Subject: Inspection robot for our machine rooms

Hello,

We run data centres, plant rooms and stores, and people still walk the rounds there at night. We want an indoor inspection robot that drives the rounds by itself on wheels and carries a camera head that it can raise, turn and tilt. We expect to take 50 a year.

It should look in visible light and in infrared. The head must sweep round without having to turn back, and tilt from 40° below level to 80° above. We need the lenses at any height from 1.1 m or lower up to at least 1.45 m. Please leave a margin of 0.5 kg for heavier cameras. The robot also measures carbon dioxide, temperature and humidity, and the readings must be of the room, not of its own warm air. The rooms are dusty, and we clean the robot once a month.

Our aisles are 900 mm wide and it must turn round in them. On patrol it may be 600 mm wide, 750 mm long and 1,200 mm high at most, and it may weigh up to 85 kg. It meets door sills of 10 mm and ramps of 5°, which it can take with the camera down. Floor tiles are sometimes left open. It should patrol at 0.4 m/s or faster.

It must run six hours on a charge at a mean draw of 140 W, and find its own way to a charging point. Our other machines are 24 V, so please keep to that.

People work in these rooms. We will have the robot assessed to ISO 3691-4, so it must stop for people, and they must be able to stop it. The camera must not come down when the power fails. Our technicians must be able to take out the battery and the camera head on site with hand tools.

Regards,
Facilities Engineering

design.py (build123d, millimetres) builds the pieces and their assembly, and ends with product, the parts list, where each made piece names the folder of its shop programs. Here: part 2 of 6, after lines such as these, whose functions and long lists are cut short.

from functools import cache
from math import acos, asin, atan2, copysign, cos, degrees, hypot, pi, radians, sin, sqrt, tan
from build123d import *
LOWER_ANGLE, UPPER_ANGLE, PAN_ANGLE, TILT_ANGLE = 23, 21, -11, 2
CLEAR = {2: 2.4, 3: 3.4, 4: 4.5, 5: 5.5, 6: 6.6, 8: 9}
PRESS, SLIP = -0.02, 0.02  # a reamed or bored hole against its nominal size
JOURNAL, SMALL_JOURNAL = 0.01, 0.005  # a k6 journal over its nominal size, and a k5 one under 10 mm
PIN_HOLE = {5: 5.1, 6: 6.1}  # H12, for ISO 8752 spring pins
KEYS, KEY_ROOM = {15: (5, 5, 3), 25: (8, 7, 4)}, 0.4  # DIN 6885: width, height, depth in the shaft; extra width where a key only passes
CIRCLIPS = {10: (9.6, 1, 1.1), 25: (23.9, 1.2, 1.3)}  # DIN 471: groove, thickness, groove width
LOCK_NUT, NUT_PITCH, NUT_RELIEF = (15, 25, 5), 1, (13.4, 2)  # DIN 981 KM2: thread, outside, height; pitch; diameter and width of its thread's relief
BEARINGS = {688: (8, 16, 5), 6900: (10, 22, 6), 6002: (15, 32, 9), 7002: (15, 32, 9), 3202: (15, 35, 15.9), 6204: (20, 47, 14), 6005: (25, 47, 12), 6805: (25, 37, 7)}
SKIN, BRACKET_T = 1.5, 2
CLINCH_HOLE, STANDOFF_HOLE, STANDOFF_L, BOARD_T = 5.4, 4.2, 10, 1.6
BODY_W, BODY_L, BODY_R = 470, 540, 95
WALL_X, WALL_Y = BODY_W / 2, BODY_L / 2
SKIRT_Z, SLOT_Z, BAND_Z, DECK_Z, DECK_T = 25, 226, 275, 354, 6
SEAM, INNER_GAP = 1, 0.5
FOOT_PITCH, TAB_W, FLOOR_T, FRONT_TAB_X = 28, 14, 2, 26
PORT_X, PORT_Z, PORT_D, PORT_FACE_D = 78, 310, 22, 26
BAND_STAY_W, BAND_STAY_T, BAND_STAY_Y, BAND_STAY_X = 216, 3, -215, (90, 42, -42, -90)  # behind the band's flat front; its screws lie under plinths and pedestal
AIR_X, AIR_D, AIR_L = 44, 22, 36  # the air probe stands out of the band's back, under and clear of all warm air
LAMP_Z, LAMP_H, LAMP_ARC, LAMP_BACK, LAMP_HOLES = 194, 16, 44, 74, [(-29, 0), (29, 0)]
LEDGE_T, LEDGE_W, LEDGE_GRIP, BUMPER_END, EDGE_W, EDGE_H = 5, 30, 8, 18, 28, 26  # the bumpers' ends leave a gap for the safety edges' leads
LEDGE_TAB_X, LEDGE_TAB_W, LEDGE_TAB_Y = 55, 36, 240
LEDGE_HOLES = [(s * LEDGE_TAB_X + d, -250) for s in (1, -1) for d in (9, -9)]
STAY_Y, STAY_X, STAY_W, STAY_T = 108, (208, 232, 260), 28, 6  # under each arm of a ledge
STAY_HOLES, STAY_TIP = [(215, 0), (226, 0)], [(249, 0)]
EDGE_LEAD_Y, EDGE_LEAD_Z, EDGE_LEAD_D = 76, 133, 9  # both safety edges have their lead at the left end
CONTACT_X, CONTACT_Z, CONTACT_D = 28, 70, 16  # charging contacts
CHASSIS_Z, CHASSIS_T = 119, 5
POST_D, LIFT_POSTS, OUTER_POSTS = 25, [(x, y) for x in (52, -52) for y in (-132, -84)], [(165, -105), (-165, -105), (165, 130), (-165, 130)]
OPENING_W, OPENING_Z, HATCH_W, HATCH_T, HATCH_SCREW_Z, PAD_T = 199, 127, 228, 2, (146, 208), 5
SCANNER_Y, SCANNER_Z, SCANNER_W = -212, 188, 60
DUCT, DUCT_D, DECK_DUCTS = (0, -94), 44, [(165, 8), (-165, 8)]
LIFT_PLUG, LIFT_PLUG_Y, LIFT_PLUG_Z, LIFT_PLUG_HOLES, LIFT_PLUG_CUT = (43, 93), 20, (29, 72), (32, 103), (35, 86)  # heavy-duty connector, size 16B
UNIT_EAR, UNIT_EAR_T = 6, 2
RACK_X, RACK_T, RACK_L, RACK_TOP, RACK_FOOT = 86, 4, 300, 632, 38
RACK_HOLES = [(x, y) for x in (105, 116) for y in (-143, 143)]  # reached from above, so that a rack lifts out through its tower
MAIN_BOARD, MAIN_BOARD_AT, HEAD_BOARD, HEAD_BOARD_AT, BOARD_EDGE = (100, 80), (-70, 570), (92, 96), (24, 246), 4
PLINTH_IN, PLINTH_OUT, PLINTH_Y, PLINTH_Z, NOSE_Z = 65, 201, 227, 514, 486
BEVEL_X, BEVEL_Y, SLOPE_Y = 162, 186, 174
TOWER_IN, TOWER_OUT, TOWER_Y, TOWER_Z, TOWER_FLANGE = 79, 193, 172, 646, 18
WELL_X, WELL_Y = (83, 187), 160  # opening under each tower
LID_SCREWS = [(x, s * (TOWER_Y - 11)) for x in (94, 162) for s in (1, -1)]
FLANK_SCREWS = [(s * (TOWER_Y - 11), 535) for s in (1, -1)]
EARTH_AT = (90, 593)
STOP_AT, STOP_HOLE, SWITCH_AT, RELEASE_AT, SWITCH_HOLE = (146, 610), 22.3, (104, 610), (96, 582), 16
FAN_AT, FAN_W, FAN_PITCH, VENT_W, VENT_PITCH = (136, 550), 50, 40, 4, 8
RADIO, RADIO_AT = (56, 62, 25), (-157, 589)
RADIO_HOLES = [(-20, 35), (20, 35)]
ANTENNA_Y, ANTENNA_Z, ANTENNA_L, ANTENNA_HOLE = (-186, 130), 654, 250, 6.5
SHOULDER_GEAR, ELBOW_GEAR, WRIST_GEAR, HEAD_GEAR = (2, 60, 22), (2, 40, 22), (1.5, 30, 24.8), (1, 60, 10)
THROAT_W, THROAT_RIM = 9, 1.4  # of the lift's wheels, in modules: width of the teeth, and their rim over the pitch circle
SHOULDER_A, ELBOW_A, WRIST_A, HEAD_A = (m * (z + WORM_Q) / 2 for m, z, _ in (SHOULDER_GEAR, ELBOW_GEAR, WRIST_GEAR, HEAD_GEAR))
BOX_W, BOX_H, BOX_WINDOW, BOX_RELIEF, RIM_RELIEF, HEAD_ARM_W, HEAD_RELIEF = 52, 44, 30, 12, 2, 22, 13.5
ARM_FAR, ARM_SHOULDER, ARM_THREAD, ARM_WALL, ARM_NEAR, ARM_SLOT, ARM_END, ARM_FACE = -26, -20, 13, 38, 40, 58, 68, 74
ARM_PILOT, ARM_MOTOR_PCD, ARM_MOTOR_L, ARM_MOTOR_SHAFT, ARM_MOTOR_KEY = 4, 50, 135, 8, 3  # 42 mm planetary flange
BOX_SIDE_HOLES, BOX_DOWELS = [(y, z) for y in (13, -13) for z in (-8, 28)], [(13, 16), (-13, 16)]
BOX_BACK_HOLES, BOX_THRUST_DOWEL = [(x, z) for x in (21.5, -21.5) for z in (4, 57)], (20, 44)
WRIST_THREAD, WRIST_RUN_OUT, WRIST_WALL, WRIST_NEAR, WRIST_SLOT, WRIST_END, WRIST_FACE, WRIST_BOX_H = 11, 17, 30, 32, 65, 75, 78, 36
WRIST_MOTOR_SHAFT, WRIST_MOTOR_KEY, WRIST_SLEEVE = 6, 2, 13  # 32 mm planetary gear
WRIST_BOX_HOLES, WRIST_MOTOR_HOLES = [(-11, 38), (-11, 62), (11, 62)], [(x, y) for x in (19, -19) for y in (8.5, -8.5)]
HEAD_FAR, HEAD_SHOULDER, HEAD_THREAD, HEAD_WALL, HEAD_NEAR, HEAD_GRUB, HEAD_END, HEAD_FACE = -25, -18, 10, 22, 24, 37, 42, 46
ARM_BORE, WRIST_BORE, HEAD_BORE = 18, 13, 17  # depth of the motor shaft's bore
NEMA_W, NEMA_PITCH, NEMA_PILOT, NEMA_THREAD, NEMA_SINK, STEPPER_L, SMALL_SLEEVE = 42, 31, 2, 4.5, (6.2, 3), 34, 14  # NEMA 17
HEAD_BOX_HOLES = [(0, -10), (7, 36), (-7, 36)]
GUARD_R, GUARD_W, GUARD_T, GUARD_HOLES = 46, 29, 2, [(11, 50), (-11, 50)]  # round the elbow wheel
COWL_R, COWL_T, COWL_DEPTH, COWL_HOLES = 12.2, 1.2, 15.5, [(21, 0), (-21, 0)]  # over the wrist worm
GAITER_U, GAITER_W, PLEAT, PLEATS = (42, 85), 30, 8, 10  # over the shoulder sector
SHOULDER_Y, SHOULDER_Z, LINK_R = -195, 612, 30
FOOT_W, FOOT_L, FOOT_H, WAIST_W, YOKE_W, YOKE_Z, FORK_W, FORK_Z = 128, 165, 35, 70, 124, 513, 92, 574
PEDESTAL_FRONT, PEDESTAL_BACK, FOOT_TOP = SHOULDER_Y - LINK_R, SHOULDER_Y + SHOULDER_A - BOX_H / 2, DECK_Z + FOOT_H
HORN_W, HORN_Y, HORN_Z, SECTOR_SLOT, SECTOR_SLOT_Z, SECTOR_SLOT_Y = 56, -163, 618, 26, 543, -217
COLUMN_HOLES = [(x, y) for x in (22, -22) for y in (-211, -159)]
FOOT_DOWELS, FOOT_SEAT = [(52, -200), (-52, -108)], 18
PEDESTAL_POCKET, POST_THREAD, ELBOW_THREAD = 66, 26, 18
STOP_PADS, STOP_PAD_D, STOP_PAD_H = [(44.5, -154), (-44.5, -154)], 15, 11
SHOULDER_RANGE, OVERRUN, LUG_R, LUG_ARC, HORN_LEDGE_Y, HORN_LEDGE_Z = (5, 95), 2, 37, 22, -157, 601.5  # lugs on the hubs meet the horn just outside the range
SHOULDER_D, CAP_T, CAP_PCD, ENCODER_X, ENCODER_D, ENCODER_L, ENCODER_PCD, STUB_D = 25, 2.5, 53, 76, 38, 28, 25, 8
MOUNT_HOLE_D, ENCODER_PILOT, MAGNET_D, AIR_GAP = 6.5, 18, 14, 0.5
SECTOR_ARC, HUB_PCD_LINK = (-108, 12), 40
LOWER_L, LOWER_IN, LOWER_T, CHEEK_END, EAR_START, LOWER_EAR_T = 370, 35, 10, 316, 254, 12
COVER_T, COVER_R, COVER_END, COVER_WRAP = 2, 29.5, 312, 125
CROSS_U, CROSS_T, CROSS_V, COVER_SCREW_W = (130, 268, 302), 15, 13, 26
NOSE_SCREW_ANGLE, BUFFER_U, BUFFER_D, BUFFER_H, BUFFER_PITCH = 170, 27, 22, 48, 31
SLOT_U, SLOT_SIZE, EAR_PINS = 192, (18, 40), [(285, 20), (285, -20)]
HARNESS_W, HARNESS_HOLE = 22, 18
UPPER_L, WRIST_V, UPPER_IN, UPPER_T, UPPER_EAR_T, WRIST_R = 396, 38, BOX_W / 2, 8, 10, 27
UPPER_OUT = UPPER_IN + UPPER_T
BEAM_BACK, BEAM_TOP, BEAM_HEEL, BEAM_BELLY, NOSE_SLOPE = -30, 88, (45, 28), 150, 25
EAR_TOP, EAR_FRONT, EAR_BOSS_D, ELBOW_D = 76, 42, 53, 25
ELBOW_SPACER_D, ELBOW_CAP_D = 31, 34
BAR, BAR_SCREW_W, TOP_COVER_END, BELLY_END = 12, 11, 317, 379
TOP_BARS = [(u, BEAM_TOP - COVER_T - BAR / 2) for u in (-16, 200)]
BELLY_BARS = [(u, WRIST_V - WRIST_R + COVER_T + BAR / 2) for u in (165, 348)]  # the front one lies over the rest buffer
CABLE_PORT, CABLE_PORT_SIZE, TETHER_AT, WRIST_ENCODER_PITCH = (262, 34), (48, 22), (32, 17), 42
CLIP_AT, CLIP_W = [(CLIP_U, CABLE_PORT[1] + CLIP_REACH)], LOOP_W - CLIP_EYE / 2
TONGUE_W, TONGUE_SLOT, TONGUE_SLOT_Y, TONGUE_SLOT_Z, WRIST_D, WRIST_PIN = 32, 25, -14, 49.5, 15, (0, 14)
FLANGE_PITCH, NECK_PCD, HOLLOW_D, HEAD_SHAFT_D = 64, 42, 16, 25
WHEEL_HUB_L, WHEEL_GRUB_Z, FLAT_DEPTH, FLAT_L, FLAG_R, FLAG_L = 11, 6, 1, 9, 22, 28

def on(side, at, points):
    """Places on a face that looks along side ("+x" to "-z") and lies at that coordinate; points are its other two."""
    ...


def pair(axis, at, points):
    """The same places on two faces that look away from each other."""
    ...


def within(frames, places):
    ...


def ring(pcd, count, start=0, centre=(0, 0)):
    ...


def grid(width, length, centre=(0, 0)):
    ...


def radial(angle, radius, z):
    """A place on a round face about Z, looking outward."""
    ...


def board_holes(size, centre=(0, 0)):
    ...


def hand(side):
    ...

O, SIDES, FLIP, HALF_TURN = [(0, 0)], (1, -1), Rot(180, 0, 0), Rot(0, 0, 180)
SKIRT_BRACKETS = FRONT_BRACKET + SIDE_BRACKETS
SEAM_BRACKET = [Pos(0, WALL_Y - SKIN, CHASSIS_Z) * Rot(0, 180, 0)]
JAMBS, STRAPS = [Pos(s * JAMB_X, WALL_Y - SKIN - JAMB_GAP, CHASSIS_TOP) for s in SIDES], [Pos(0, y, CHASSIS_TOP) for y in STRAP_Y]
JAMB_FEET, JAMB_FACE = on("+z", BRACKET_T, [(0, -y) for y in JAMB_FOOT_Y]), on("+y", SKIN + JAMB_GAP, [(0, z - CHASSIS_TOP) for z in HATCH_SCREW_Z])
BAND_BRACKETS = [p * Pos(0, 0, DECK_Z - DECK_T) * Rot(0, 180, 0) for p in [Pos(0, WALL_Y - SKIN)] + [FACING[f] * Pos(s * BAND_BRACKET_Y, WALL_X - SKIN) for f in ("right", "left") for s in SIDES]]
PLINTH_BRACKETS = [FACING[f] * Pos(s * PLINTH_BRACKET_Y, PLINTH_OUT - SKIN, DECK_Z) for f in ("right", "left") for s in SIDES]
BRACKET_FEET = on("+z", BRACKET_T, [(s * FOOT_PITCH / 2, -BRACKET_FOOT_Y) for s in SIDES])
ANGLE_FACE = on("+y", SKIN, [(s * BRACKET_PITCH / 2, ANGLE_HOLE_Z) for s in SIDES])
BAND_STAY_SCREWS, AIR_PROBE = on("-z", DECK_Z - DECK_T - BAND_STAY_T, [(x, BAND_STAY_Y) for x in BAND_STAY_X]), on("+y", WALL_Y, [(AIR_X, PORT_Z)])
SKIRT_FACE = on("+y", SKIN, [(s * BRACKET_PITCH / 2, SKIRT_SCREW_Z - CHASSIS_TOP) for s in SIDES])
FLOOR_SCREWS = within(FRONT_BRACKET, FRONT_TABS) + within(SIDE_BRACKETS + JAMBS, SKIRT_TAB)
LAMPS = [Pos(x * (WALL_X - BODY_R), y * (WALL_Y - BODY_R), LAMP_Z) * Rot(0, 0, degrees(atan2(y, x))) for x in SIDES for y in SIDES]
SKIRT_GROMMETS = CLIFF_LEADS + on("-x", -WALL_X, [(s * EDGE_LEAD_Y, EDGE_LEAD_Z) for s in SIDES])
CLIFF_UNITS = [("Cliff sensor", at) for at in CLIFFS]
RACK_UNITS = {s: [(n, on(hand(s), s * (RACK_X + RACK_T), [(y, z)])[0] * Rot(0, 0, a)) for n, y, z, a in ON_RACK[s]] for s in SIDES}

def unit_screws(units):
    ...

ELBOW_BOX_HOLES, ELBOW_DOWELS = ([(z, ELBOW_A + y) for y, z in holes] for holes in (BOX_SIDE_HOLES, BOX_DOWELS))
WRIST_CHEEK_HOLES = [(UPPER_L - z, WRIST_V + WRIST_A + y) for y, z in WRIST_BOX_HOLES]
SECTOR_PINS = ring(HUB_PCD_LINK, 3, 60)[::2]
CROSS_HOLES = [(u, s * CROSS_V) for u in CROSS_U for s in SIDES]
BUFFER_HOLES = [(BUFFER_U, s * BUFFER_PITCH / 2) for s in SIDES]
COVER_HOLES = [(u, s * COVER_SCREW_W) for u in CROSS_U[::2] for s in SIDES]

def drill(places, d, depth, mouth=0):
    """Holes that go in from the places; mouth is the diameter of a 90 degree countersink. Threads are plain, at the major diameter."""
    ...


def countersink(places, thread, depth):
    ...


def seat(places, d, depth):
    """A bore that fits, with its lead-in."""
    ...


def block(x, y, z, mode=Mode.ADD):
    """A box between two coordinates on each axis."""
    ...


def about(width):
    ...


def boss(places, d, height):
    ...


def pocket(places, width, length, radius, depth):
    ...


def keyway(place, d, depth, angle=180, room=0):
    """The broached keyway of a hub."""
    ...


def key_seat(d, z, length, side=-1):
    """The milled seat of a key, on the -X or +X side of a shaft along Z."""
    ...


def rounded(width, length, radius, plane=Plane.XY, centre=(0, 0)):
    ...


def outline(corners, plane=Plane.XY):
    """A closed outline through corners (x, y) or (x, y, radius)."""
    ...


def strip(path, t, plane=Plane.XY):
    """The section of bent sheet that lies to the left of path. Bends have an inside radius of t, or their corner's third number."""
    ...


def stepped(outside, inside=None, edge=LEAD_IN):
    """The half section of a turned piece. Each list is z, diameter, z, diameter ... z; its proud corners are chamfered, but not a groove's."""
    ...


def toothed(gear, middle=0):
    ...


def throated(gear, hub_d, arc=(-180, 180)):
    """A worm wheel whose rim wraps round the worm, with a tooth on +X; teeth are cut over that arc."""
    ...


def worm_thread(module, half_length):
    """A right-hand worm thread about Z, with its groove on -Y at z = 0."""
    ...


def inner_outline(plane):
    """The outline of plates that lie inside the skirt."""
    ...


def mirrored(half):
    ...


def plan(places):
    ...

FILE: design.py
def lamp_sector(inner, outer, height, arc):
    """A piece of ring about a corner of the base, centred on +X."""
    with BuildPart() as part:
        revolve(outline([(inner, -height / 2), (outer, -height / 2), (outer, height / 2), (inner, height / 2)], Plane.XZ.rotated((0, 0, -arc / 2))), Axis.Z, arc)
    return part.part


def make_skirt(side):
    """Half of the skirt; the halves meet in a seam at the front and at the rear."""
    bend = BODY_R - SKIN
    with BuildPart() as part:
        extrude(strip([(side * x, side * y, bend) for x, y in ((SEAM / 2, -WALL_Y), (WALL_X, -WALL_Y), (WALL_X, WALL_Y), (SEAM / 2, WALL_Y))], SKIN, Plane.XY.offset(SKIRT_Z)), SLOT_Z - SKIRT_Z)
        for lamp in LAMPS:
            add(lamp * lamp_sector(bend - 2, BODY_R + 2, LAMP_H, LAMP_ARC), mode=Mode.SUBTRACT)
        drill(within(SKIRT_BRACKETS, SKIRT_FACE) + within(SEAM_BRACKET, ANGLE_FACE) + within(JAMBS, JAMB_FACE), CLEAR[4], SKIN)
        pocket(on("+y", WALL_Y, [(0, OPENING_Z + 100)]), OPENING_W, 200, 3, SKIN)  # for the battery
        pocket(pair("y", WALL_Y, [(side * LEDGE_TAB_X, CHASSIS_Z - LEDGE_T / 2)]), LEDGE_TAB_W + 2, LEDGE_T + 1.6, 1, SKIN)
        pocket(on(hand(side), side * WALL_X, [(s * STAY_Y, CHASSIS_Z - (LEDGE_T + STAY_T) / 2) for s in SIDES]), STAY_W + 2, LEDGE_T + STAY_T + 1.6, 1, SKIN)
        drill(on("+y", WALL_Y, [(side * CONTACT_X, CONTACT_Z)]), CONTACT_D + 0.3, SKIN)
        drill(SKIRT_GROMMETS, EDGE_LEAD_D, SKIN)
    return part.part


def make_lamp_lens():
    with BuildPart() as part:
        add(lamp_sector(BODY_R - SKIN - 1, BODY_R + 1, LAMP_H - 0.6, LAMP_ARC))
        block((0, 2 * BODY_R), about(2 * (BODY_R - SKIN) * sin(radians(LAMP_ARC / 2)) - 0.6), about(LAMP_H), Mode.INTERSECT)
        add(lamp_sector(BODY_R - SKIN - 2, BODY_R - SKIN, LAMP_H + 12, LAMP_ARC + 8))
        for y, z in LAMP_HOLES:  # posts for the board
            post = [(LAMP_BACK, 3.5), (LAMP_BACK, -3.5), (LAMP_BACK + 15, -3.5), (LAMP_BACK + 10.5, 9)]
            extrude(outline([(x, y + copysign(1, y) * across) for x, across in post], Plane.XY.offset(z)), 3.5, both=True)
        drill(on("-x", LAMP_BACK, LAMP_HOLES), 2.3, 10)
    return part.part


def make_bumper_ledge():
    gap, out, tab = INNER_GAP, LEDGE_W + LEDGE_GRIP, LEDGE_TAB_W / 2
    half = [(WALL_X + out, -WALL_Y - out, BODY_R + out), (WALL_X + out, -BUMPER_END), (WALL_X + gap, -BUMPER_END, 3), (WALL_X + gap, -WALL_Y - gap, BODY_R + gap),
            (LEDGE_TAB_X + tab, -WALL_Y - gap), (LEDGE_TAB_X + tab, -LEDGE_TAB_Y, 3), (LEDGE_TAB_X - tab, -LEDGE_TAB_Y, 3), (LEDGE_TAB_X - tab, -WALL_Y - gap)]
    with BuildPart() as part:
        extrude(outline(mirrored(half), Plane.XY.offset(CHASSIS_Z - LEDGE_T)), LEDGE_T, dir=(0, 0, 1))
        drill(on("+z", CHASSIS_Z, LEDGE_HOLES), CLEAR[5], LEDGE_T)
        drill(on("+z", CHASSIS_Z, [(s * x, -STAY_Y) for s in SIDES for x, _ in STAY_TIP] + plan(unit_screws(CLIFF_UNITS[:2]))), 4, LEDGE_T)
    return part.part


def make_ledge_stay():
    heel, step, tip = STAY_X
    with BuildPart() as part:
        block((heel, step), about(STAY_W), (-LEDGE_T, 0))
        block((heel, tip), about(STAY_W), (-LEDGE_T - STAY_T, -LEDGE_T))
        drill(on("+z", 0, STAY_HOLES), CLEAR[5], LEDGE_T + STAY_T)
        drill(on("+z", -LEDGE_T, STAY_TIP), CLEAR[4], STAY_T)
    return part.part


def make_slot_floor():
    with BuildPart() as part:
        extrude(inner_outline(Plane.XY.offset(SLOT_Z - FLOOR_T)), FLOOR_T)
        drill(on("+z", SLOT_Z, LIFT_POSTS + OUTER_POSTS), POST_D + 2, FLOOR_T)
        drill(on("+z", SLOT_Z, [DUCT]), DUCT_D, FLOOR_T)
        pocket(on("+z", SLOT_Z, [(0, SCANNER_Y)]), SCANNER_W + 3, SCANNER_W + 3, 5, FLOOR_T)
        drill(FLOOR_SCREWS, CLEAR[4], FLOOR_T)
    return part.part


def make_band():
    path = [(-SEAM / 2, WALL_Y), (-WALL_X, WALL_Y), (-WALL_X, -WALL_Y), (WALL_X, -WALL_Y), (WALL_X, WALL_Y), (SEAM / 2, WALL_Y)]
    with BuildPart() as part:
        extrude(strip([(x, y, BODY_R - SKIN) for x, y in path], SKIN, Plane.XY.offset(BAND_Z)), DECK_Z - DECK_T - SEAM - BAND_Z)
        drill(pair("y", WALL_Y, [(s * PORT_X, PORT_Z) for s in SIDES]), PORT_D, SKIN)
        drill(within(BAND_BRACKETS, ANGLE_FACE), CLEAR[4], SKIN)
        drill(AIR_PROBE, AIR_D + 0.3, SKIN)
    return part.part


def make_band_stay():
    wall, top = SKIN - WALL_Y, DECK_Z - DECK_T
    with BuildPart() as part:
        extrude(strip([(BAND_STAY_Y + 9, top), (wall, top), (wall, BAND_Z + 4)], BAND_STAY_T, Plane.YZ), BAND_STAY_W / 2, both=True)
        drill(on("-y", wall, [(s * PORT_X, PORT_Z) for s in SIDES]), PORT_FACE_D + 2, BAND_STAY_T)
        drill(BAND_STAY_SCREWS, CLEAR[4], BAND_STAY_T)
    return part.part


def make_deck():
    with BuildPart() as part:
        extrude(rounded(BODY_W, BODY_L, BODY_R, Plane.XY.offset(DECK_Z - DECK_T)), DECK_T)
        top = lambda points: on("+z", DECK_Z, points)
        drill(top(DECK_DUCTS), DUCT_D, DECK_T)
        pocket(top([(0, LIFT_PLUG_Y)]), *LIFT_PLUG_CUT, 3, DECK_T)
        drill(top(grid(*LIFT_PLUG_HOLES, (0, LIFT_PLUG_Y))), 4, DECK_T)
        drill(top(LIFT_POSTS + OUTER_POSTS), CLEAR[8], DECK_T)
        drill(top(FOOT_DOWELS[:1]), 6 + SLIP, DECK_T)
        (x0, y0), (x1, y1) = FOOT_DOWELS
        pocket([top([(x1, y1)])[0] * Rot(0, 0, degrees(atan2(y1 - y0, x1 - x0)))], 10, 6.2, 3, DECK_T)  # the second dowel clocks the lift in a slot
        drill(top(plan(within(BAND_BRACKETS + PLINTH_BRACKETS, BRACKET_FEET) + BAND_STAY_SCREWS) + [(s * x, y) for s in SIDES for x, y in RACK_HOLES]), 4, DECK_T)
    return part.part


def make_rack(side):
    x = RACK_X
    path = [(x, RACK_TOP), (x, DECK_Z), (x + RACK_FOOT, DECK_Z)]
    with BuildPart() as part:
        extrude(strip([(side * x, z) for x, z in path[::side]], RACK_T, Plane.XZ), RACK_L / 2, both=True)
        drill(on("+z", DECK_Z + RACK_T, [(side * x, y) for x, y in RACK_HOLES]), CLEAR[4], RACK_T)
        drill(unit_screws(RACK_UNITS[side]), 4, RACK_T + UNIT_EAR_T)
        if side > 0:
            drill(on("+x", x + RACK_T, board_holes(MAIN_BOARD, MAIN_BOARD_AT)), STANDOFF_HOLE, RACK_T)
    return part.part


# ---- Housings; the left plinth is the right one turned round

def roof_path(drop=0):
    return [(-PLINTH_Y, NOSE_Z - drop), (-SLOPE_Y, PLINTH_Z - drop), (SLOPE_Y, PLINTH_Z - drop), (PLINTH_Y, NOSE_Z - drop)]


def under_roof(y):
    """Height of the roof's underside over the nose."""
    rise = (PLINTH_Z - NOSE_Z) / (PLINTH_Y - SLOPE_Y)
    return NOSE_Z + (PLINTH_Y - abs(y)) * rise - SKIN * hypot(1, rise)


def make_plinth_wall():
    inner, top = PLINTH_IN + SKIN, PLINTH_Z - SKIN
    run = Vector(PLINTH_OUT - BEVEL_X, PLINTH_Y - BEVEL_Y)
    with BuildPart() as part:
        extrude(strip([(inner, -PLINTH_Y), (BEVEL_X, -PLINTH_Y), (PLINTH_OUT, -BEVEL_Y), (PLINTH_OUT, BEVEL_Y), (BEVEL_X, PLINTH_Y), (inner, PLINTH_Y)], SKIN, Plane.XY.offset(DECK_Z)), top - DECK_Z)
        for s in SIDES:
            nose, heel = under_roof(PLINTH_Y), under_roof(BEVEL_Y + 1)
            block((inner, BEVEL_X), (s * (PLINTH_Y - 6), s * PLINTH_Y), (nose, top), Mode.SUBTRACT)
            bevel = Plane((BEVEL_X, s * PLINTH_Y, 0), x_dir=(run.X, -s * run.Y, 0), z_dir=Vector(run.X, -s * run.Y, 0).cross(Vector(0, 0, 1)))
            extrude(outline([(0, nose), (2, nose), (run.length - 2, heel), (run.length, heel), (run.length, top), (0, top)], bevel), 3, both=True, mode=Mode.SUBTRACT)
            extrude(outline([(s * (BEVEL_Y + 2), heel), (s * (BEVEL_Y - 2), heel), (s * (SLOPE_Y - 2), top), (s * (BEVEL_Y + 2), top)], Plane.YZ.offset(PLINTH_OUT)), 4, both=True, mode=Mode.SUBTRACT)
        drill(within(PLINTH_BRACKETS[:2], ANGLE_FACE), CLEAR[4], SKIN)
    return part.part


def make_plinth_side():
    edge = SLOPE_Y - 0.4
    with BuildPart() as part:
        extrude(outline([(-PLINTH_Y, DECK_Z), (PLINTH_Y, DECK_Z), (PLINTH_Y, under_roof(PLINTH_Y)), (edge, PLINTH_Z - SKIN, SKIN), (-edge, PLINTH_Z - SKIN, SKIN), (-PLINTH_Y, under_roof(PLINTH_Y))], Plane.YZ.offset(PLINTH_IN)), SKIN)
    return part.part


def make_plinth_top():
    slope = Vector(0, PLINTH_Y - SLOPE_Y, PLINTH_Z - NOSE_Z)
    bevel = (PLINTH_Y - BEVEL_Y) * slope.length / slope.Y
    with BuildPart() as part:
        extrude(strip(roof_path()[::-1], SKIN, Plane.YZ.offset(PLINTH_IN)), PLINTH_OUT - PLINTH_IN, dir=(1, 0, 0))
        for s in SIDES:
            face = Plane((0, s * PLINTH_Y, NOSE_Z), x_dir=(1, 0, 0), z_dir=(0, s * slope.Z, slope.Y))
            extrude(outline([(BEVEL_X, 0), (PLINTH_OUT, 0), (PLINTH_OUT, -s * bevel)], face), 3, both=True, mode=Mode.SUBTRACT)
        pocket(on("+z", PLINTH_Z, [(sum(WELL_X) / 2, 0)]), WELL_X[1] - WELL_X[0], 2 * WELL_Y, 5, SKIN)
    return part.part


def tower_back(side, points):
    return on("+y", TOWER_Y, [(side * x, z) for x, z in points])


def lid_places(side, sunk=0):
    return on("+z", TOWER_Z - sunk, [(side * x, y) for x, y in LID_SCREWS]) + on(hand(side), side * (TOWER_OUT - sunk), FLANK_SCREWS)


def make_tower_frame(side):
    """Front, inner side and back of a tower, with flanges for the cover."""
    out, top, lip = TOWER_OUT - SKIN, TOWER_Z - SKIN, TOWER_Y - TOWER_FLANGE
    path = [(out, lip), (out, TOWER_Y), (TOWER_IN, TOWER_Y), (TOWER_IN, -TOWER_Y), (out, -TOWER_Y), (out, -lip)]
    with BuildPart() as part:
        extrude(strip([(side * x, side * y) for x, y in path], SKIN, Plane.XY.offset(PLINTH_Z)), top - 3 * SKIN - PLINTH_Z)
        block((side * TOWER_IN, side * (TOWER_IN + SKIN)), about(2 * TOWER_Y - 6 * SKIN), (top - 3 * SKIN, top))
        for s in SIDES:
            flange = [(s * TOWER_Y, top - 10), (s * TOWER_Y, top), (s * lip, top)][::s]
            extrude(strip(flange, SKIN, Plane.YZ.offset(side * (TOWER_IN + 3 * SKIN))), out - TOWER_IN - 6 * SKIN, dir=(side, 0, 0))
        drill(lid_places(side, SKIN), CLINCH_HOLE, SKIN)
        drill(on("-y", -TOWER_Y, [(side * EARTH_AT[0], EARTH_AT[1])]), CLEAR[3], SKIN)
        drill(tower_back(side, [STOP_AT]), STOP_HOLE, SKIN)
        drill(tower_back(side, [SWITCH_AT] + [RELEASE_AT] * (side > 0)), SWITCH_HOLE + 0.2, SKIN)
        drill(tower_back(side, grid(FAN_PITCH, FAN_PITCH, FAN_AT)), CLEAR[3], SKIN)
        for k in range(-2, 3):
            pocket(tower_back(side, [(FAN_AT[0], FAN_AT[1] + k * VENT_PITCH)]), FAN_W - 6 - 4 * k * k, VENT_W, 1.5, SKIN)
        if side < 0:
            drill(on("-y", -TOWER_Y, [(RADIO_AT[0] + x, RADIO_AT[1] + z) for x, z in RADIO_HOLES]), 2.3, SKIN)
            drill(on("-y", -TOWER_Y, [RADIO_AT]), 12, SKIN)
    return part.part


def make_tower_cover(side):
    with BuildPart() as part:
        extrude(strip([(side * x, z) for x, z in ((TOWER_OUT, PLINTH_Z + INNER_GAP), (TOWER_OUT, TOWER_Z), (TOWER_IN, TOWER_Z))][::side], SKIN, Plane.XZ), TOWER_Y, both=True)
        drill(lid_places(side), CLEAR[4], SKIN)
        pocket(on(hand(side), side * TOWER_OUT, [(60 + k * VENT_PITCH, 570) for k in range(-4, 5)]), VENT_W, 50, 1.5, SKIN)  # air inlet
        if side < 0:
            drill(on("+z", TOWER_Z, [(RADIO_AT[0], ANTENNA_Y[1])]), ANTENNA_HOLE, SKIN)
    return part.part


# ---- Pedestal and shoulder

def make_pedestal_foot():
    with BuildPart() as part:
        block(about(FOOT_W), (PEDESTAL_FRONT, PEDESTAL_FRONT + FOOT_L), (DECK_Z, FOOT_TOP))
        pocket(on("+z", FOOT_TOP, [DUCT]), 60, 54, 12, FOOT_H)
        drill(on("+z", FOOT_TOP, LIFT_POSTS), CLEAR[8], FOOT_H)
        drill(on("+z", FOOT_TOP, LIFT_POSTS), 15, FOOT_H - FOOT_SEAT)
        drill(on("-z", DECK_Z, COLUMN_HOLES), CLEAR[8], FOOT_H)
        drill(on("-z", DECK_Z, COLUMN_HOLES), 15, FOOT_H - FOOT_SEAT)
        drill(on("-z", DECK_Z, FOOT_DOWELS), 6 + PRESS, 10)
    return part.part


def shoulder_cap_holes(side, lift=0):
    return on(hand(side), side * (YOKE_W / 2 + lift), ring(CAP_PCD, 3, 90, (SHOULDER_Y, SHOULDER_Z)))


def make_pedestal():
    back, top = SHOULDER_Y + LINK_R, SHOULDER_Z + LINK_R
    with BuildPart() as part:
        block(about(WAIST_W), (PEDESTAL_FRONT, PEDESTAL_BACK), (FOOT_TOP, YOKE_Z))
        extrude(outline([(PEDESTAL_FRONT, YOKE_Z), (PEDESTAL_BACK, YOKE_Z), (PEDESTAL_BACK, FORK_Z), (back, FORK_Z), (back, top, LINK_R), (PEDESTAL_FRONT, top, LINK_R)], Plane.YZ), YOKE_W / 2, both=True)
        pocket(on("-y", PEDESTAL_FRONT, [(0, FORK_Z + 50)]), FORK_W, 100, 8.5, HORN_Y - PEDESTAL_FRONT)  # round corners
        extrude(outline(mirrored([(HORN_W / 2 + 9, FORK_Z - 1), (HORN_W / 2 + 9, FORK_Z), (HORN_W / 2, FORK_Z, 8.5), (HORN_W / 2, HORN_Z)]), Plane.XZ.offset(-HORN_Y)), PEDESTAL_BACK - HORN_Y, dir=(0, 1, 0))
        pocket(on("+y", PEDESTAL_BACK, [(0, SECTOR_SLOT_Z + 60)]), SECTOR_SLOT, 120, 8.5, PEDESTAL_BACK - SECTOR_SLOT_Y)
        block(about(HORN_W + 18), (HORN_Y, HORN_LEDGE_Y), (FORK_Z, HORN_LEDGE_Z), Mode.SUBTRACT)  # way of the stop lugs
        pocket(on("+y", PEDESTAL_BACK, [(0, 474)]), WAIST_W - 14, 112, 12, PEDESTAL_POCKET)
        for s in SIDES:
            seat(on(hand(s), s * YOKE_W / 2, [(SHOULDER_Y, SHOULDER_Z)]), BEARINGS[6204][1] + SLIP, (YOKE_W - FORK_W) / 2)
            drill(shoulder_cap_holes(s), 3, 10)
        drill(on("-z", FOOT_TOP, COLUMN_HOLES), 8, 22)
        drill(on("+y", PEDESTAL_BACK, [(x, SHOULDER_Z - z) for x, z in BOX_BACK_HOLES]), 5, 15)
        drill(on("+y", PEDESTAL_BACK, [(-BOX_THRUST_DOWEL[0], SHOULDER_Z - BOX_THRUST_DOWEL[1])]), 6 + PRESS, 10)
        drill(on("+z", FORK_Z, STOP_PADS), 4, 12)
    return part.part


def make_shoulder_shaft():
    bore, _, width = BEARINGS[6204]
    inner, end = YOKE_W / 2 - 1 - width, YOKE_W / 2 - 1
    with BuildPart() as part:
        revolve(stepped((-ENCODER_X - 16, STUB_D, -end, bore + JOURNAL, -inner, SHOULDER_D - 0.03, inner, bore + JOURNAL, end)), Axis.Z)
        key_seat(SHOULDER_D, 0, SHOULDER_GEAR[2])
    return part.part


def sleeve(outside, inside, length):
    with BuildPart() as part:
        revolve(stepped((0, outside, length), (0, inside, length), 0.3), Axis.Z)
    return part.part


def make_shoulder_shim():
    return sleeve(28.5, SHOULDER_D + 0.1, 1.9)


def make_shoulder_cap():
    outer = BEARINGS[6204][1]
    with BuildPart() as part:
        revolve(stepped((-1, outer - 0.1, 0, 2 * LINK_R, CAP_T), (-1, outer - 6, 0.5, 0, CAP_T), 0.3), Axis.Z)
        drill(on("+z", CAP_T, ring(CAP_PCD, 3, 90)), CLEAR[3], CAP_T)
    return part.part


def make_encoder_mount():
    outer, high = BEARINGS[6204][1], ENCODER_X - YOKE_W / 2
    with BuildPart() as part:
        revolve(stepped((-1, outer - 0.1, 0, 2 * LINK_R, CAP_T, ENCODER_D - 1, high), (-1, outer - 6, 0.5, 32, high - 3, ENCODER_PILOT, high), 0.3), Axis.Z)
        drill([radial(45 + 90 * k, ENCODER_D / 2, high / 2) for k in range(4)], MOUNT_HOLE_D, 4)
        drill(on("+z", CAP_T, ring(CAP_PCD, 3, -90)), CLEAR[3], CAP_T)
        drill(on("+z", high, ring(ENCODER_PCD, 3)), CLEAR[3], 3)
    return part.part


# ---- Worm drives

def worm(gear, steps, thread, bore, slot=None):
    """A worm on its turned shaft, with a bore for the motor; slot is the width and start of the way for the motor's key."""
    with BuildPart() as part:
        revolve(stepped(steps, (steps[0], 0, steps[-1] - bore[1], bore[0] + SLIP, steps[-1]), 0.3), Axis.Z)
        add(worm_thread(gear[0], thread))
        if slot:
            with BuildSketch(Plane.YZ):
                SlotCenterPoint((0, steps[-1]), (0, slot[1]), slot[0])
            extrude(amount=steps[-2], mode=Mode.SUBTRACT)
        else:
            drill([radial(0, steps[-2] / 2, HEAD_GRUB)], 3, steps[-2] / 2)
    return part.part


def clip_groove(d, z, fit=JOURNAL):
    return z, CIRCLIPS[d][0], z + CIRCLIPS[d][2], d + fit


def nut_thread(z):
    """Relief and thread of the lock nut that clamps a bearing whose face is at z."""
    return z + 0.5 - NUT_RELIEF[1], NUT_RELIEF[0], z + 0.5, LOCK_NUT[0]


def make_arm_worm():
    far, near = BEARINGS[6900], BEARINGS[3202]
    steps = (ARM_FAR, far[0] + JOURNAL, ARM_SHOULDER, 13, -ARM_THREAD, 18.5, ARM_NEAR, near[0] + JOURNAL, *nut_thread(ARM_NEAR + near[2]), ARM_END)
    return worm(SHOULDER_GEAR, steps, ARM_THREAD, (ARM_MOTOR_SHAFT, ARM_BORE), (ARM_MOTOR_KEY, ARM_SLOT))

def make_wrist_worm():
    d, _, width = BEARINGS[7002]
    steps = (-WRIST_THREAD, 14, WRIST_RUN_OUT, 18.5, WRIST_NEAR, d + JOURNAL, *nut_thread(WRIST_NEAR + 2 * width + WRIST_SLEEVE), WRIST_END)
    return worm(WRIST_GEAR, steps, WRIST_THREAD, (WRIST_MOTOR_SHAFT, WRIST_BORE), (WRIST_MOTOR_KEY, WRIST_SLOT))


def make_head_worm():
    far, near = BEARINGS[688], BEARINGS[6900]
    steps = (HEAD_SHOULDER - far[2] - 1, far[0] + SMALL_JOURNAL, HEAD_SHOULDER, 9.5, HEAD_NEAR - 4, 13, HEAD_NEAR, near[0] + JOURNAL, *clip_groove(near[0], HEAD_NEAR + near[2]), HEAD_END)
    return worm(HEAD_GEAR, steps, HEAD_THREAD, (5, HEAD_BORE))


def make_arm_worm_box():
    far, near = BEARINGS[6900], BEARINGS[3202]
    with BuildPart() as part:
        block(about(BOX_W), about(BOX_H), (ARM_FAR, ARM_FACE))
        pocket(on("-y", -BOX_H / 2, [(0, (ARM_SHOULDER + ARM_WALL) / 2)]), BOX_WINDOW, ARM_WALL - ARM_SHOULDER, 6.5, BOX_H - 4)
        block(about(SECTOR_SLOT), (-BOX_H / 2, -BOX_RELIEF), (ARM_FAR, 0), Mode.SUBTRACT)
        pocket(on("-y", -BOX_H / 2, [(0, ARM_WALL - 4)]), SECTOR_SLOT, 16, 6.5, RIM_RELIEF)
        drill(on("-y", -BOX_H / 2, GUARD_HOLES), 3, 6.5)
        seat(on("+z", ARM_FACE, O), near[1], ARM_FACE - ARM_NEAR)
        drill(on("+z", ARM_NEAR, O), BOX_WINDOW - 1, 12)
        seat(on("-z", ARM_FAR, O), far[1] + SLIP, 15)
        drill(on("+z", ARM_FACE, ring(ARM_MOTOR_PCD, 4, 45)), 3, 10)
        drill(on("+y", BOX_H / 2, BOX_BACK_HOLES), CLEAR[5], BOX_H)
        drill(on("-y", -BOX_H / 2, [BOX_THRUST_DOWEL]), 6 + SLIP, 9)
        drill(pair("x", BOX_W / 2, BOX_SIDE_HOLES), 5, BOX_W / 2 - 10)
        drill(pair("x", BOX_W / 2, BOX_DOWELS), 4 + SLIP, BOX_W / 2 - 10)
    return part.part


def make_arm_sleeve():
    """Passes the motor pilot's clamp to the bearing; it is faced to suit."""
    _, outer, width = BEARINGS[3202]
    return sleeve(outer - 0.1, 30, ARM_FACE - ARM_PILOT - ARM_NEAR - width)


def make_wrist_sleeve():
    return sleeve(BEARINGS[7002][1] - 0.1, 27, WRIST_SLEEVE)


def make_small_sleeve():
    """Passes the stepper pilot's clamp to the bearing; it is faced to suit."""
    with BuildPart() as part:
        add(sleeve(BEARINGS[6900][1] - 0.1, 18.5, SMALL_SLEEVE))
        drill([radial(0, 12, SMALL_SLEEVE / 2)], 4.5, 5)
    return part.part


def make_wrist_worm_box():
    with BuildPart() as part:
        block(about(BOX_W), about(WRIST_BOX_H), (WRIST_WALL, WRIST_FACE))
        seat(on("+z", WRIST_FACE, O), BEARINGS[7002][1], WRIST_FACE - WRIST_NEAR)
        drill(on("+z", WRIST_NEAR, O), 27, WRIST_NEAR - WRIST_WALL)
        drill(on("-z", WRIST_WALL, COWL_HOLES), 3, 5.5)
        drill(on("+z", WRIST_FACE, WRIST_MOTOR_HOLES), 3, 10)
        drill(pair("x", BOX_W / 2, WRIST_BOX_HOLES), 4, 11)
    return part.part


def make_head_worm_box():
    far, near = BEARINGS[688], BEARINGS[6900]
    with BuildPart() as part:
        block(about(NEMA_W), (-NEMA_W / 2, BOX_H / 2), (HEAD_WALL, HEAD_FACE))
        extrude(outline([(-10, HEAD_FAR), (BOX_H / 2, HEAD_FAR), (BOX_H / 2, HEAD_NEAR), (0, HEAD_NEAR), (0, HEAD_WALL), (10, HEAD_WALL, 3.5), (10, HEAD_SHOULDER, 3.5), (-10, HEAD_SHOULDER)], Plane.YZ), HEAD_ARM_W / 2, both=True)
        pocket(on("-y", -NEMA_W / 2, [(0, HEAD_WALL)]), 18, 16, 3.5, NEMA_W / 2 - HEAD_RELIEF)
        seat(on("+z", HEAD_FACE, O), near[1], HEAD_FACE - HEAD_NEAR)
        drill(on("+z", HEAD_NEAR, O), 18.5, HEAD_NEAR - HEAD_WALL + 4)
        seat(on("-z", HEAD_FAR, O), far[1] + SLIP, 11)
        drill(on("+z", HEAD_FACE, grid(NEMA_PITCH, NEMA_PITCH)), CLEAR[3], HEAD_FACE - HEAD_WALL)
        drill(on("-z", HEAD_WALL, grid(NEMA_PITCH, NEMA_PITCH)), *NEMA_SINK)
        drill(on("+y", BOX_H / 2, HEAD_BOX_HOLES), 4, 9.5)
    return part.part


def sector_wedge():
    return [(0, 0), *(ring(200, 1, angle)[0] for angle in (SECTOR_ARC[0], sum(SECTOR_ARC) / 2, SECTOR_ARC[1]))]


def shoulder_sector():
    module, count, face = SHOULDER_GEAR
    hub = COVER_R - COVER_T - 0.5
    with BuildPart() as part:
        add(throated(SHOULDER_GEAR, module * (count - 5), (SECTOR_ARC[0] - 6, SECTOR_ARC[1] + 6)))
        with BuildSketch() as keep:
            Circle(hub)
            Polygon(*sector_wedge(), align=None)
            fillet([v for v in keep.vertices() if abs(hypot(v.X, v.Y) - hub) < 0.01 and min(abs(degrees(atan2(v.Y, v.X)) - a) for a in SECTOR_ARC) < 1], 6.5)
        extrude(keep.sketch, face, both=True, mode=Mode.INTERSECT)
        seat(on("+z", face / 2, O), SHOULDER_D, face)
        keyway(Pos(0, 0, face / 2), SHOULDER_D, face)
        drill(on("+z", face / 2, ring(HUB_PCD_LINK, 3)), 5, face)
        drill(on("+z", face / 2, SECTOR_PINS), PIN_HOLE[6], face)
    return part.part


def elbow_wheel():
    module, count, face = ELBOW_GEAR
    with BuildPart() as part:
        add(throated(ELBOW_GEAR, module * (count - 5)))
        seat(on("+z", face / 2, O), ELBOW_D, face)
        for angle in (0, 180):
            keyway(Pos(0, 0, face / 2), ELBOW_D, face, angle)
    return part.part


def wrist_wheel():
    module, count, width = WRIST_GEAR
    with BuildPart() as part:
        add(throated(WRIST_GEAR, module * (count - 5)))
        block((-30, TONGUE_SLOT_Y + 0.2), about(60), about(width), Mode.SUBTRACT)
        seat(on("+z", width / 2, O), WRIST_D, width)
        keyway(Pos(0, 0, width / 2), WRIST_D, width)
        drill(on("+z", width / 2, [WRIST_PIN]), PIN_HOLE[5], width)
    return part.part


def make_elbow_guard(side):
    """Half of the case that shuts the elbow wheel in with its grease, against the worm box."""
    seam, (w, u) = ELBOW_A - BOX_H / 2, GUARD_HOLES[0]
    with BuildPart() as part:
        boss([Pos()], 2 * GUARD_R, GUARD_W / 2)
        block((0, u + 6), (seam - GUARD_T, seam), (0, GUARD_W / 2))
        block((ARM_FAR - 0.3, ARM_FACE), (seam, GUARD_R), (0, GUARD_W / 2), Mode.SUBTRACT)
        drill(on("-z", 0, O), 2 * (GUARD_R - GUARD_T), GUARD_W / 2 - GUARD_T)
        drill(on("-z", 0, O), ELBOW_SPACER_D + 0.8, GUARD_W / 2)
        drill(on("+y", seam, [(u, w)]), CLEAR[3], GUARD_T)
    return for_side(part.part, side)


def make_wrist_hood():
    """Shuts the wrist worm in with its grease; it reaches into the tongue's slot, on both sides of the wheel's rim."""
    module, count, _ = WRIST_GEAR
    wheel, tip = [(-WRIST_A, 0)], -WRIST_THREAD - 1
    arch = lambda r, z: outline([(r, -COWL_DEPTH), (r, r, r), (-r, r, r), (-r, -COWL_DEPTH)], Plane.XY.offset(z))
    with BuildPart() as part:
        extrude(arch(COWL_R, WRIST_WALL), WRIST_WALL - tip + COWL_T, dir=(0, 0, -1))
        block(about(BOX_W - 2), about(10), (WRIST_WALL - GUARD_T, WRIST_WALL))
        extrude(arch(COWL_R - COWL_T, WRIST_WALL), WRIST_WALL - tip, dir=(0, 0, -1), mode=Mode.SUBTRACT)
        drill(on("+x", COWL_R, wheel), module * (count - 5) + 1.2, 2 * COWL_R)
        drill(on("+x", COWL_R - COWL_T, wheel), module * (count + 2 * THROAT_RIM) + 1.2, 2 * (COWL_R - COWL_T))
        drill(on("+z", WRIST_WALL, COWL_HOLES), CLEAR[3], GUARD_T)
    return part.part


def shoulder_gaiter():
    """A pleated fan from the top of the worm box to the lower link's cover; it opens with the shoulder."""
    def fold(k):
        share, out, cloth = k / (2 * PLEATS), PLEAT * (k % 2), 2
        start, end, half = GAITER_U[0], GAITER_U[1] + out, GAITER_W / 2 + out
        level = Plane(Rot(0, 0, LOWER_ANGLE * (share - 1)) * Pos(0, (COVER_R - COVER_T) * share - ARM_FAR * (1 - share)) * Plane.XZ.location)
        side = [(start, half), (end, half), (end, -half), (start, -half), (start, cloth - half), (end - cloth, cloth - half), (end - cloth, half - cloth), (start, half - cloth)]
        return outline(side, level)
    with BuildPart() as part:
        loft([fold(k) for k in range(2 * PLEATS + 1)], ruled=True)
    return part.part


def make_head_wheel():
    face = HEAD_GEAR[2]
    with BuildPart() as part:
        revolve(stepped((0, 28.5, 1.5, 40, WHEEL_HUB_L + face)), Axis.Z)
        add(toothed(HEAD_GEAR, WHEEL_HUB_L + face / 2))
        seat(on("+z", WHEEL_HUB_L + face, O), HEAD_SHAFT_D, WHEEL_HUB_L + face)
        drill([radial(0, 20, WHEEL_GRUB_Z)], 5, 10)
        drill(on("+z", WHEEL_HUB_L + face, [(FLAG_R, 0)]), 3 + PRESS, face)
    return part.part


# ---- Lower link

def make_lower_cheek():
    with BuildPart() as part:
        extrude(outline([(-LINK_R, -LINK_R, LINK_R), (CHEEK_END, -LINK_R, 6), (CHEEK_END, LINK_R, 6), (-LINK_R, LINK_R, LINK_R)]), LOWER_T)
        top = lambda points: on("+z", LOWER_T, points)
        seat(top(O), SHOULDER_D, LOWER_T)
        keyway(top(O)[0], SHOULDER_D, LOWER_T, room=KEY_ROOM)
        countersink(top(ring(HUB_PCD_LINK, 3) + CROSS_HOLES[:2]), 5, LOWER_T)
        drill(top(CROSS_HOLES[2:]), CLEAR[5], LOWER_T)
        drill(top(SECTOR_PINS + EAR_PINS), PIN_HOLE[6], LOWER_T)
    return part.part


def make_lower_ear():
    start = EAR_START - LOWER_L
    with BuildPart() as part:
        extrude(outline([(start, -LINK_R, 14), (LINK_R, -LINK_R, LINK_R), (LINK_R, LINK_R, LINK_R), (start, LINK_R, 14)]), LOWER_EAR_T)
        seat(on("+z", LOWER_EAR_T, O), ELBOW_D, LOWER_EAR_T)
        for angle in (0, 180):
            keyway(Pos(0, 0, LOWER_EAR_T), ELBOW_D, LOWER_EAR_T, angle)
        countersink(on("+z", LOWER_EAR_T, [(u - LOWER_L, v) for u, v in CROSS_HOLES[2:]]), 5, LOWER_EAR_T)
        drill(on("+z", LOWER_EAR_T, [(u - LOWER_L, v) for u, v in EAR_PINS]), PIN_HOLE[6], LOWER_EAR_T)
    return part.part


def stop_lug(angle, z):
    """Its face lies on the horn, at that height, when the link stands at that angle."""
    face = z - SHOULDER_Z
    tip = degrees(atan2(face, sqrt(LUG_R ** 2 - face ** 2)))
    return outline([(0, 0), (LUG_R / 2, face), *(ring(2 * LUG_R, 1, a)[0] for a in (tip, tip + copysign(LUG_ARC, face)))], Plane.XY.rotated((0, 0, -angle)))


def make_shoulder_hub():
    """One on each side of the sector; both carry the nose of the cover, a shelf under the rest buffer, and the lugs of the end stops."""
    length, radius = LOWER_IN - SHOULDER_GEAR[2] / 2, COVER_R - COVER_T
    lugs = [stop_lug(SHOULDER_RANGE[0] - OVERRUN, HORN_Z), stop_lug(SHOULDER_RANGE[1] + OVERRUN, HORN_LEDGE_Z)]
    toe = max(lugs[0].vertices(), key=lambda v: v.X)
    shelf = outline([(0, 0), (toe.X, toe.Y), (toe.X, radius, 3), (0, radius)])
    with BuildPart() as part:
        with BuildSketch() as section:
            Circle(radius)
            add([*lugs, shelf])
            fillet([v for v in section.vertices() if abs(hypot(v.X, v.Y) - radius) < 0.01 and v.Y < radius - 1], 3.2)
        extrude(amount=length)
        seat(on("+z", length, O), SHOULDER_D + 0.1, length)
        keyway(Pos(0, 0, length), SHOULDER_D, length, room=KEY_ROOM)
        drill(on("+z", length, ring(HUB_PCD_LINK, 3)), CLEAR[5], length)
        drill(on("+z", length, SECTOR_PINS), PIN_HOLE[6], length)
        drill([radial(NOSE_SCREW_ANGLE, radius, length / 2)], 4, 9.5)
        inset = (BUFFER_PITCH - SHOULDER_GEAR[2]) / 2
        drill(on("+y", radius, [(BUFFER_U, inset), (BUFFER_U, length - inset)]), 3, 11)
    return part.part


def nose_screws():
    return [radial(NOSE_SCREW_ANGLE, COVER_R, s * (LOWER_IN + SHOULDER_GEAR[2] / 2) / 2) for s in SIDES]


def make_cross_piece():
    top = COVER_R - COVER_T
    with BuildPart() as part:
        block(about(CROSS_T), (-top + 5, top), about(2 * LOWER_IN))
        drill(pair("z", LOWER_IN, [(0, s * CROSS_V) for s in SIDES]), 5, 17)
        drill(on("+y", top, [(0, s * COVER_SCREW_W) for s in SIDES]), 4, 10)
        drill(on("+x", CROSS_T / 2, [(0, HARNESS_W)]), HARNESS_HOLE, CROSS_T)
    return part.part


def make_lower_cover():
    """The top of the lower link, rolled round the shoulder."""
    half, inner = LOWER_IN - 0.3, COVER_R - COVER_T
    with BuildPart() as part:
        revolve(outline([(inner, -half), (COVER_R, -half), (COVER_R, half), (inner, half)], Plane.YZ), Axis.Z, COVER_WRAP)
        block((0, COVER_END), (inner, COVER_R), about(2 * half))
        pocket(on("+y", COVER_R, [(SLOT_U, 0)]), *SLOT_SIZE, 3, COVER_T)
        drill(on("+y", COVER_R, COVER_HOLES), CLEAR[4], COVER_T)
        drill(nose_screws(), CLEAR[4], 2 * COVER_T)
        drill(on("+y", COVER_R, BUFFER_HOLES), CLEAR[3], COVER_T)
    return part.part


ELBOW_END = LOWER_IN + LOWER_T + LOWER_EAR_T
ELBOW_BEARING_W = UPPER_OUT + UPPER_EAR_T - BEARINGS[6005][2]
ELBOW_KEYS = [(0, 22), *((s * (ELBOW_END - LOWER_EAR_T / 2), 11.5) for s in SIDES)]  # in opposite pairs, and square-ended, so that they bear over their whole length


def make_elbow_shaft():
    end = ELBOW_END - 0.3
    with BuildPart() as part:
        revolve(stepped((-end, ELBOW_D - 0.01, end)), Axis.Z)
        for z, length in ELBOW_KEYS:
            for side in SIDES:
                key_seat(ELBOW_D, z, length + KEYS[ELBOW_D][0], side)
        drill(pair("z", end, O), 6, ELBOW_THREAD)
    return part.part


def make_elbow_spacer():
    return sleeve(ELBOW_SPACER_D, ELBOW_D + 0.1, ELBOW_BEARING_W - ELBOW_GEAR[2] / 2)


def make_elbow_cap():
    with BuildPart() as part:
        revolve(stepped((0, ELBOW_CAP_D, 5)), Axis.Z)
        countersink(on("+z", 5, O), 6, 5)
    return part.part


# ---- Upper link; side 1 is the left one

def for_side(part, side):
    return part if side > 0 else mirror(part, Plane.XY)


def make_upper_cheek(side):
    belly, boss_w = WRIST_V - WRIST_R, TONGUE_W / 2 + 0.5
    brow = WRIST_V + WRIST_R * tan(radians(90 - NOSE_SLOPE) / 2)
    _, outer, width = BEARINGS[6002]
    with BuildPart() as part:
        extrude(outline([(BEAM_BACK, BEAM_HEEL[1], 4), (*BEAM_HEEL, 20), (BEAM_BELLY, belly, 20), (UPPER_L + WRIST_R, belly, WRIST_R), (UPPER_L + WRIST_R, brow, WRIST_R),
                         (UPPER_L + WRIST_R - (BEAM_TOP - brow) / tan(radians(NOSE_SLOPE)), BEAM_TOP, 20), (BEAM_BACK, BEAM_TOP, 8)], Plane.XY.offset(UPPER_IN)), UPPER_T)
        boss(on("+z", boss_w, [(UPPER_L, WRIST_V)]), 2 * WRIST_R, UPPER_IN - boss_w)
        seat(on("-z", boss_w, [(UPPER_L, WRIST_V)]), outer, width + 0.5)
        drill(on("-z", boss_w, [(UPPER_L, WRIST_V)]), outer - 6, width + 2.5)
        outside = lambda points: on("+z", UPPER_OUT, points)
        countersink(outside(TOP_BARS + BELLY_BARS + WRIST_CHEEK_HOLES), 4, UPPER_T)
        drill(outside(ELBOW_BOX_HOLES), CLEAR[5], UPPER_T)
        drill(outside(ELBOW_DOWELS), 4 + SLIP, UPPER_T)
        if side > 0:
            pocket(outside([CABLE_PORT]), *CABLE_PORT_SIZE, 8.5, UPPER_T)
            drill(outside(CLIP_AT), 4, UPPER_T)
            drill(outside([(UPPER_L, WRIST_V)]), STUB_D + 3, UPPER_T)
            drill(outside(ring(WRIST_ENCODER_PITCH, 2, 0, (UPPER_L, WRIST_V))), 3, 9)
    return for_side(part.part, side)


def make_upper_ear(side):
    _, outer, width = BEARINGS[6005]
    face = UPPER_OUT + UPPER_EAR_T
    with BuildPart() as part:
        extrude(outline([(-LINK_R, -LINK_R, LINK_R), (LINK_R - 4, -LINK_R, LINK_R), (EAR_FRONT, 16, 20), (EAR_FRONT, EAR_TOP, 8), (-LINK_R, EAR_TOP, 8)], Plane.XY.offset(UPPER_OUT)), UPPER_EAR_T)
        boss(on("-z", UPPER_OUT, O), EAR_BOSS_D, width + 2 - UPPER_EAR_T)
        seat(on("+z", face, O), outer + PRESS, width)
        drill(on("+z", face, O), outer - 6, width + 2)
        countersink(on("+z", face, ELBOW_BOX_HOLES), 5, UPPER_EAR_T)
        drill(on("+z", face, ELBOW_DOWELS), 4 + PRESS, UPPER_EAR_T)
        if side > 0:
            countersink(on("+z", face, [TETHER_AT]), 3, UPPER_EAR_T)
    return for_side(part.part, side)


def make_cross_bar():
    with BuildPart() as part:
        Box(BAR, BAR, BOX_W)
        drill(pair("z", UPPER_IN, O), 4, 12)
        drill(on("+y", BAR / 2, [(0, s * BAR_SCREW_W) for s in SIDES]), 4, BAR)
    return part.part


def bar_screws(side, at, bars):
    return on(side, at, [(u, s * BAR_SCREW_W) for u, _ in bars for s in SIDES])


def make_top_cover():
    with BuildPart() as part:
        extrude(strip([(TOP_COVER_END, BEAM_TOP), (BEAM_BACK, BEAM_TOP), (BEAM_BACK, BEAM_HEEL[1] + 10)], COVER_T), UPPER_IN - 0.3, both=True)
        drill(bar_screws("+y", BEAM_TOP, TOP_BARS), CLEAR[4], COVER_T)
    return part.part


def make_belly_cover():
    belly = WRIST_V - WRIST_R
    with BuildPart() as part:
        block((BEAM_BELLY, BELLY_END), (belly, belly + COVER_T), about(BOX_W - 0.6))
        drill(bar_screws("-y", belly, BELLY_BARS), CLEAR[4], COVER_T)
    return part.part
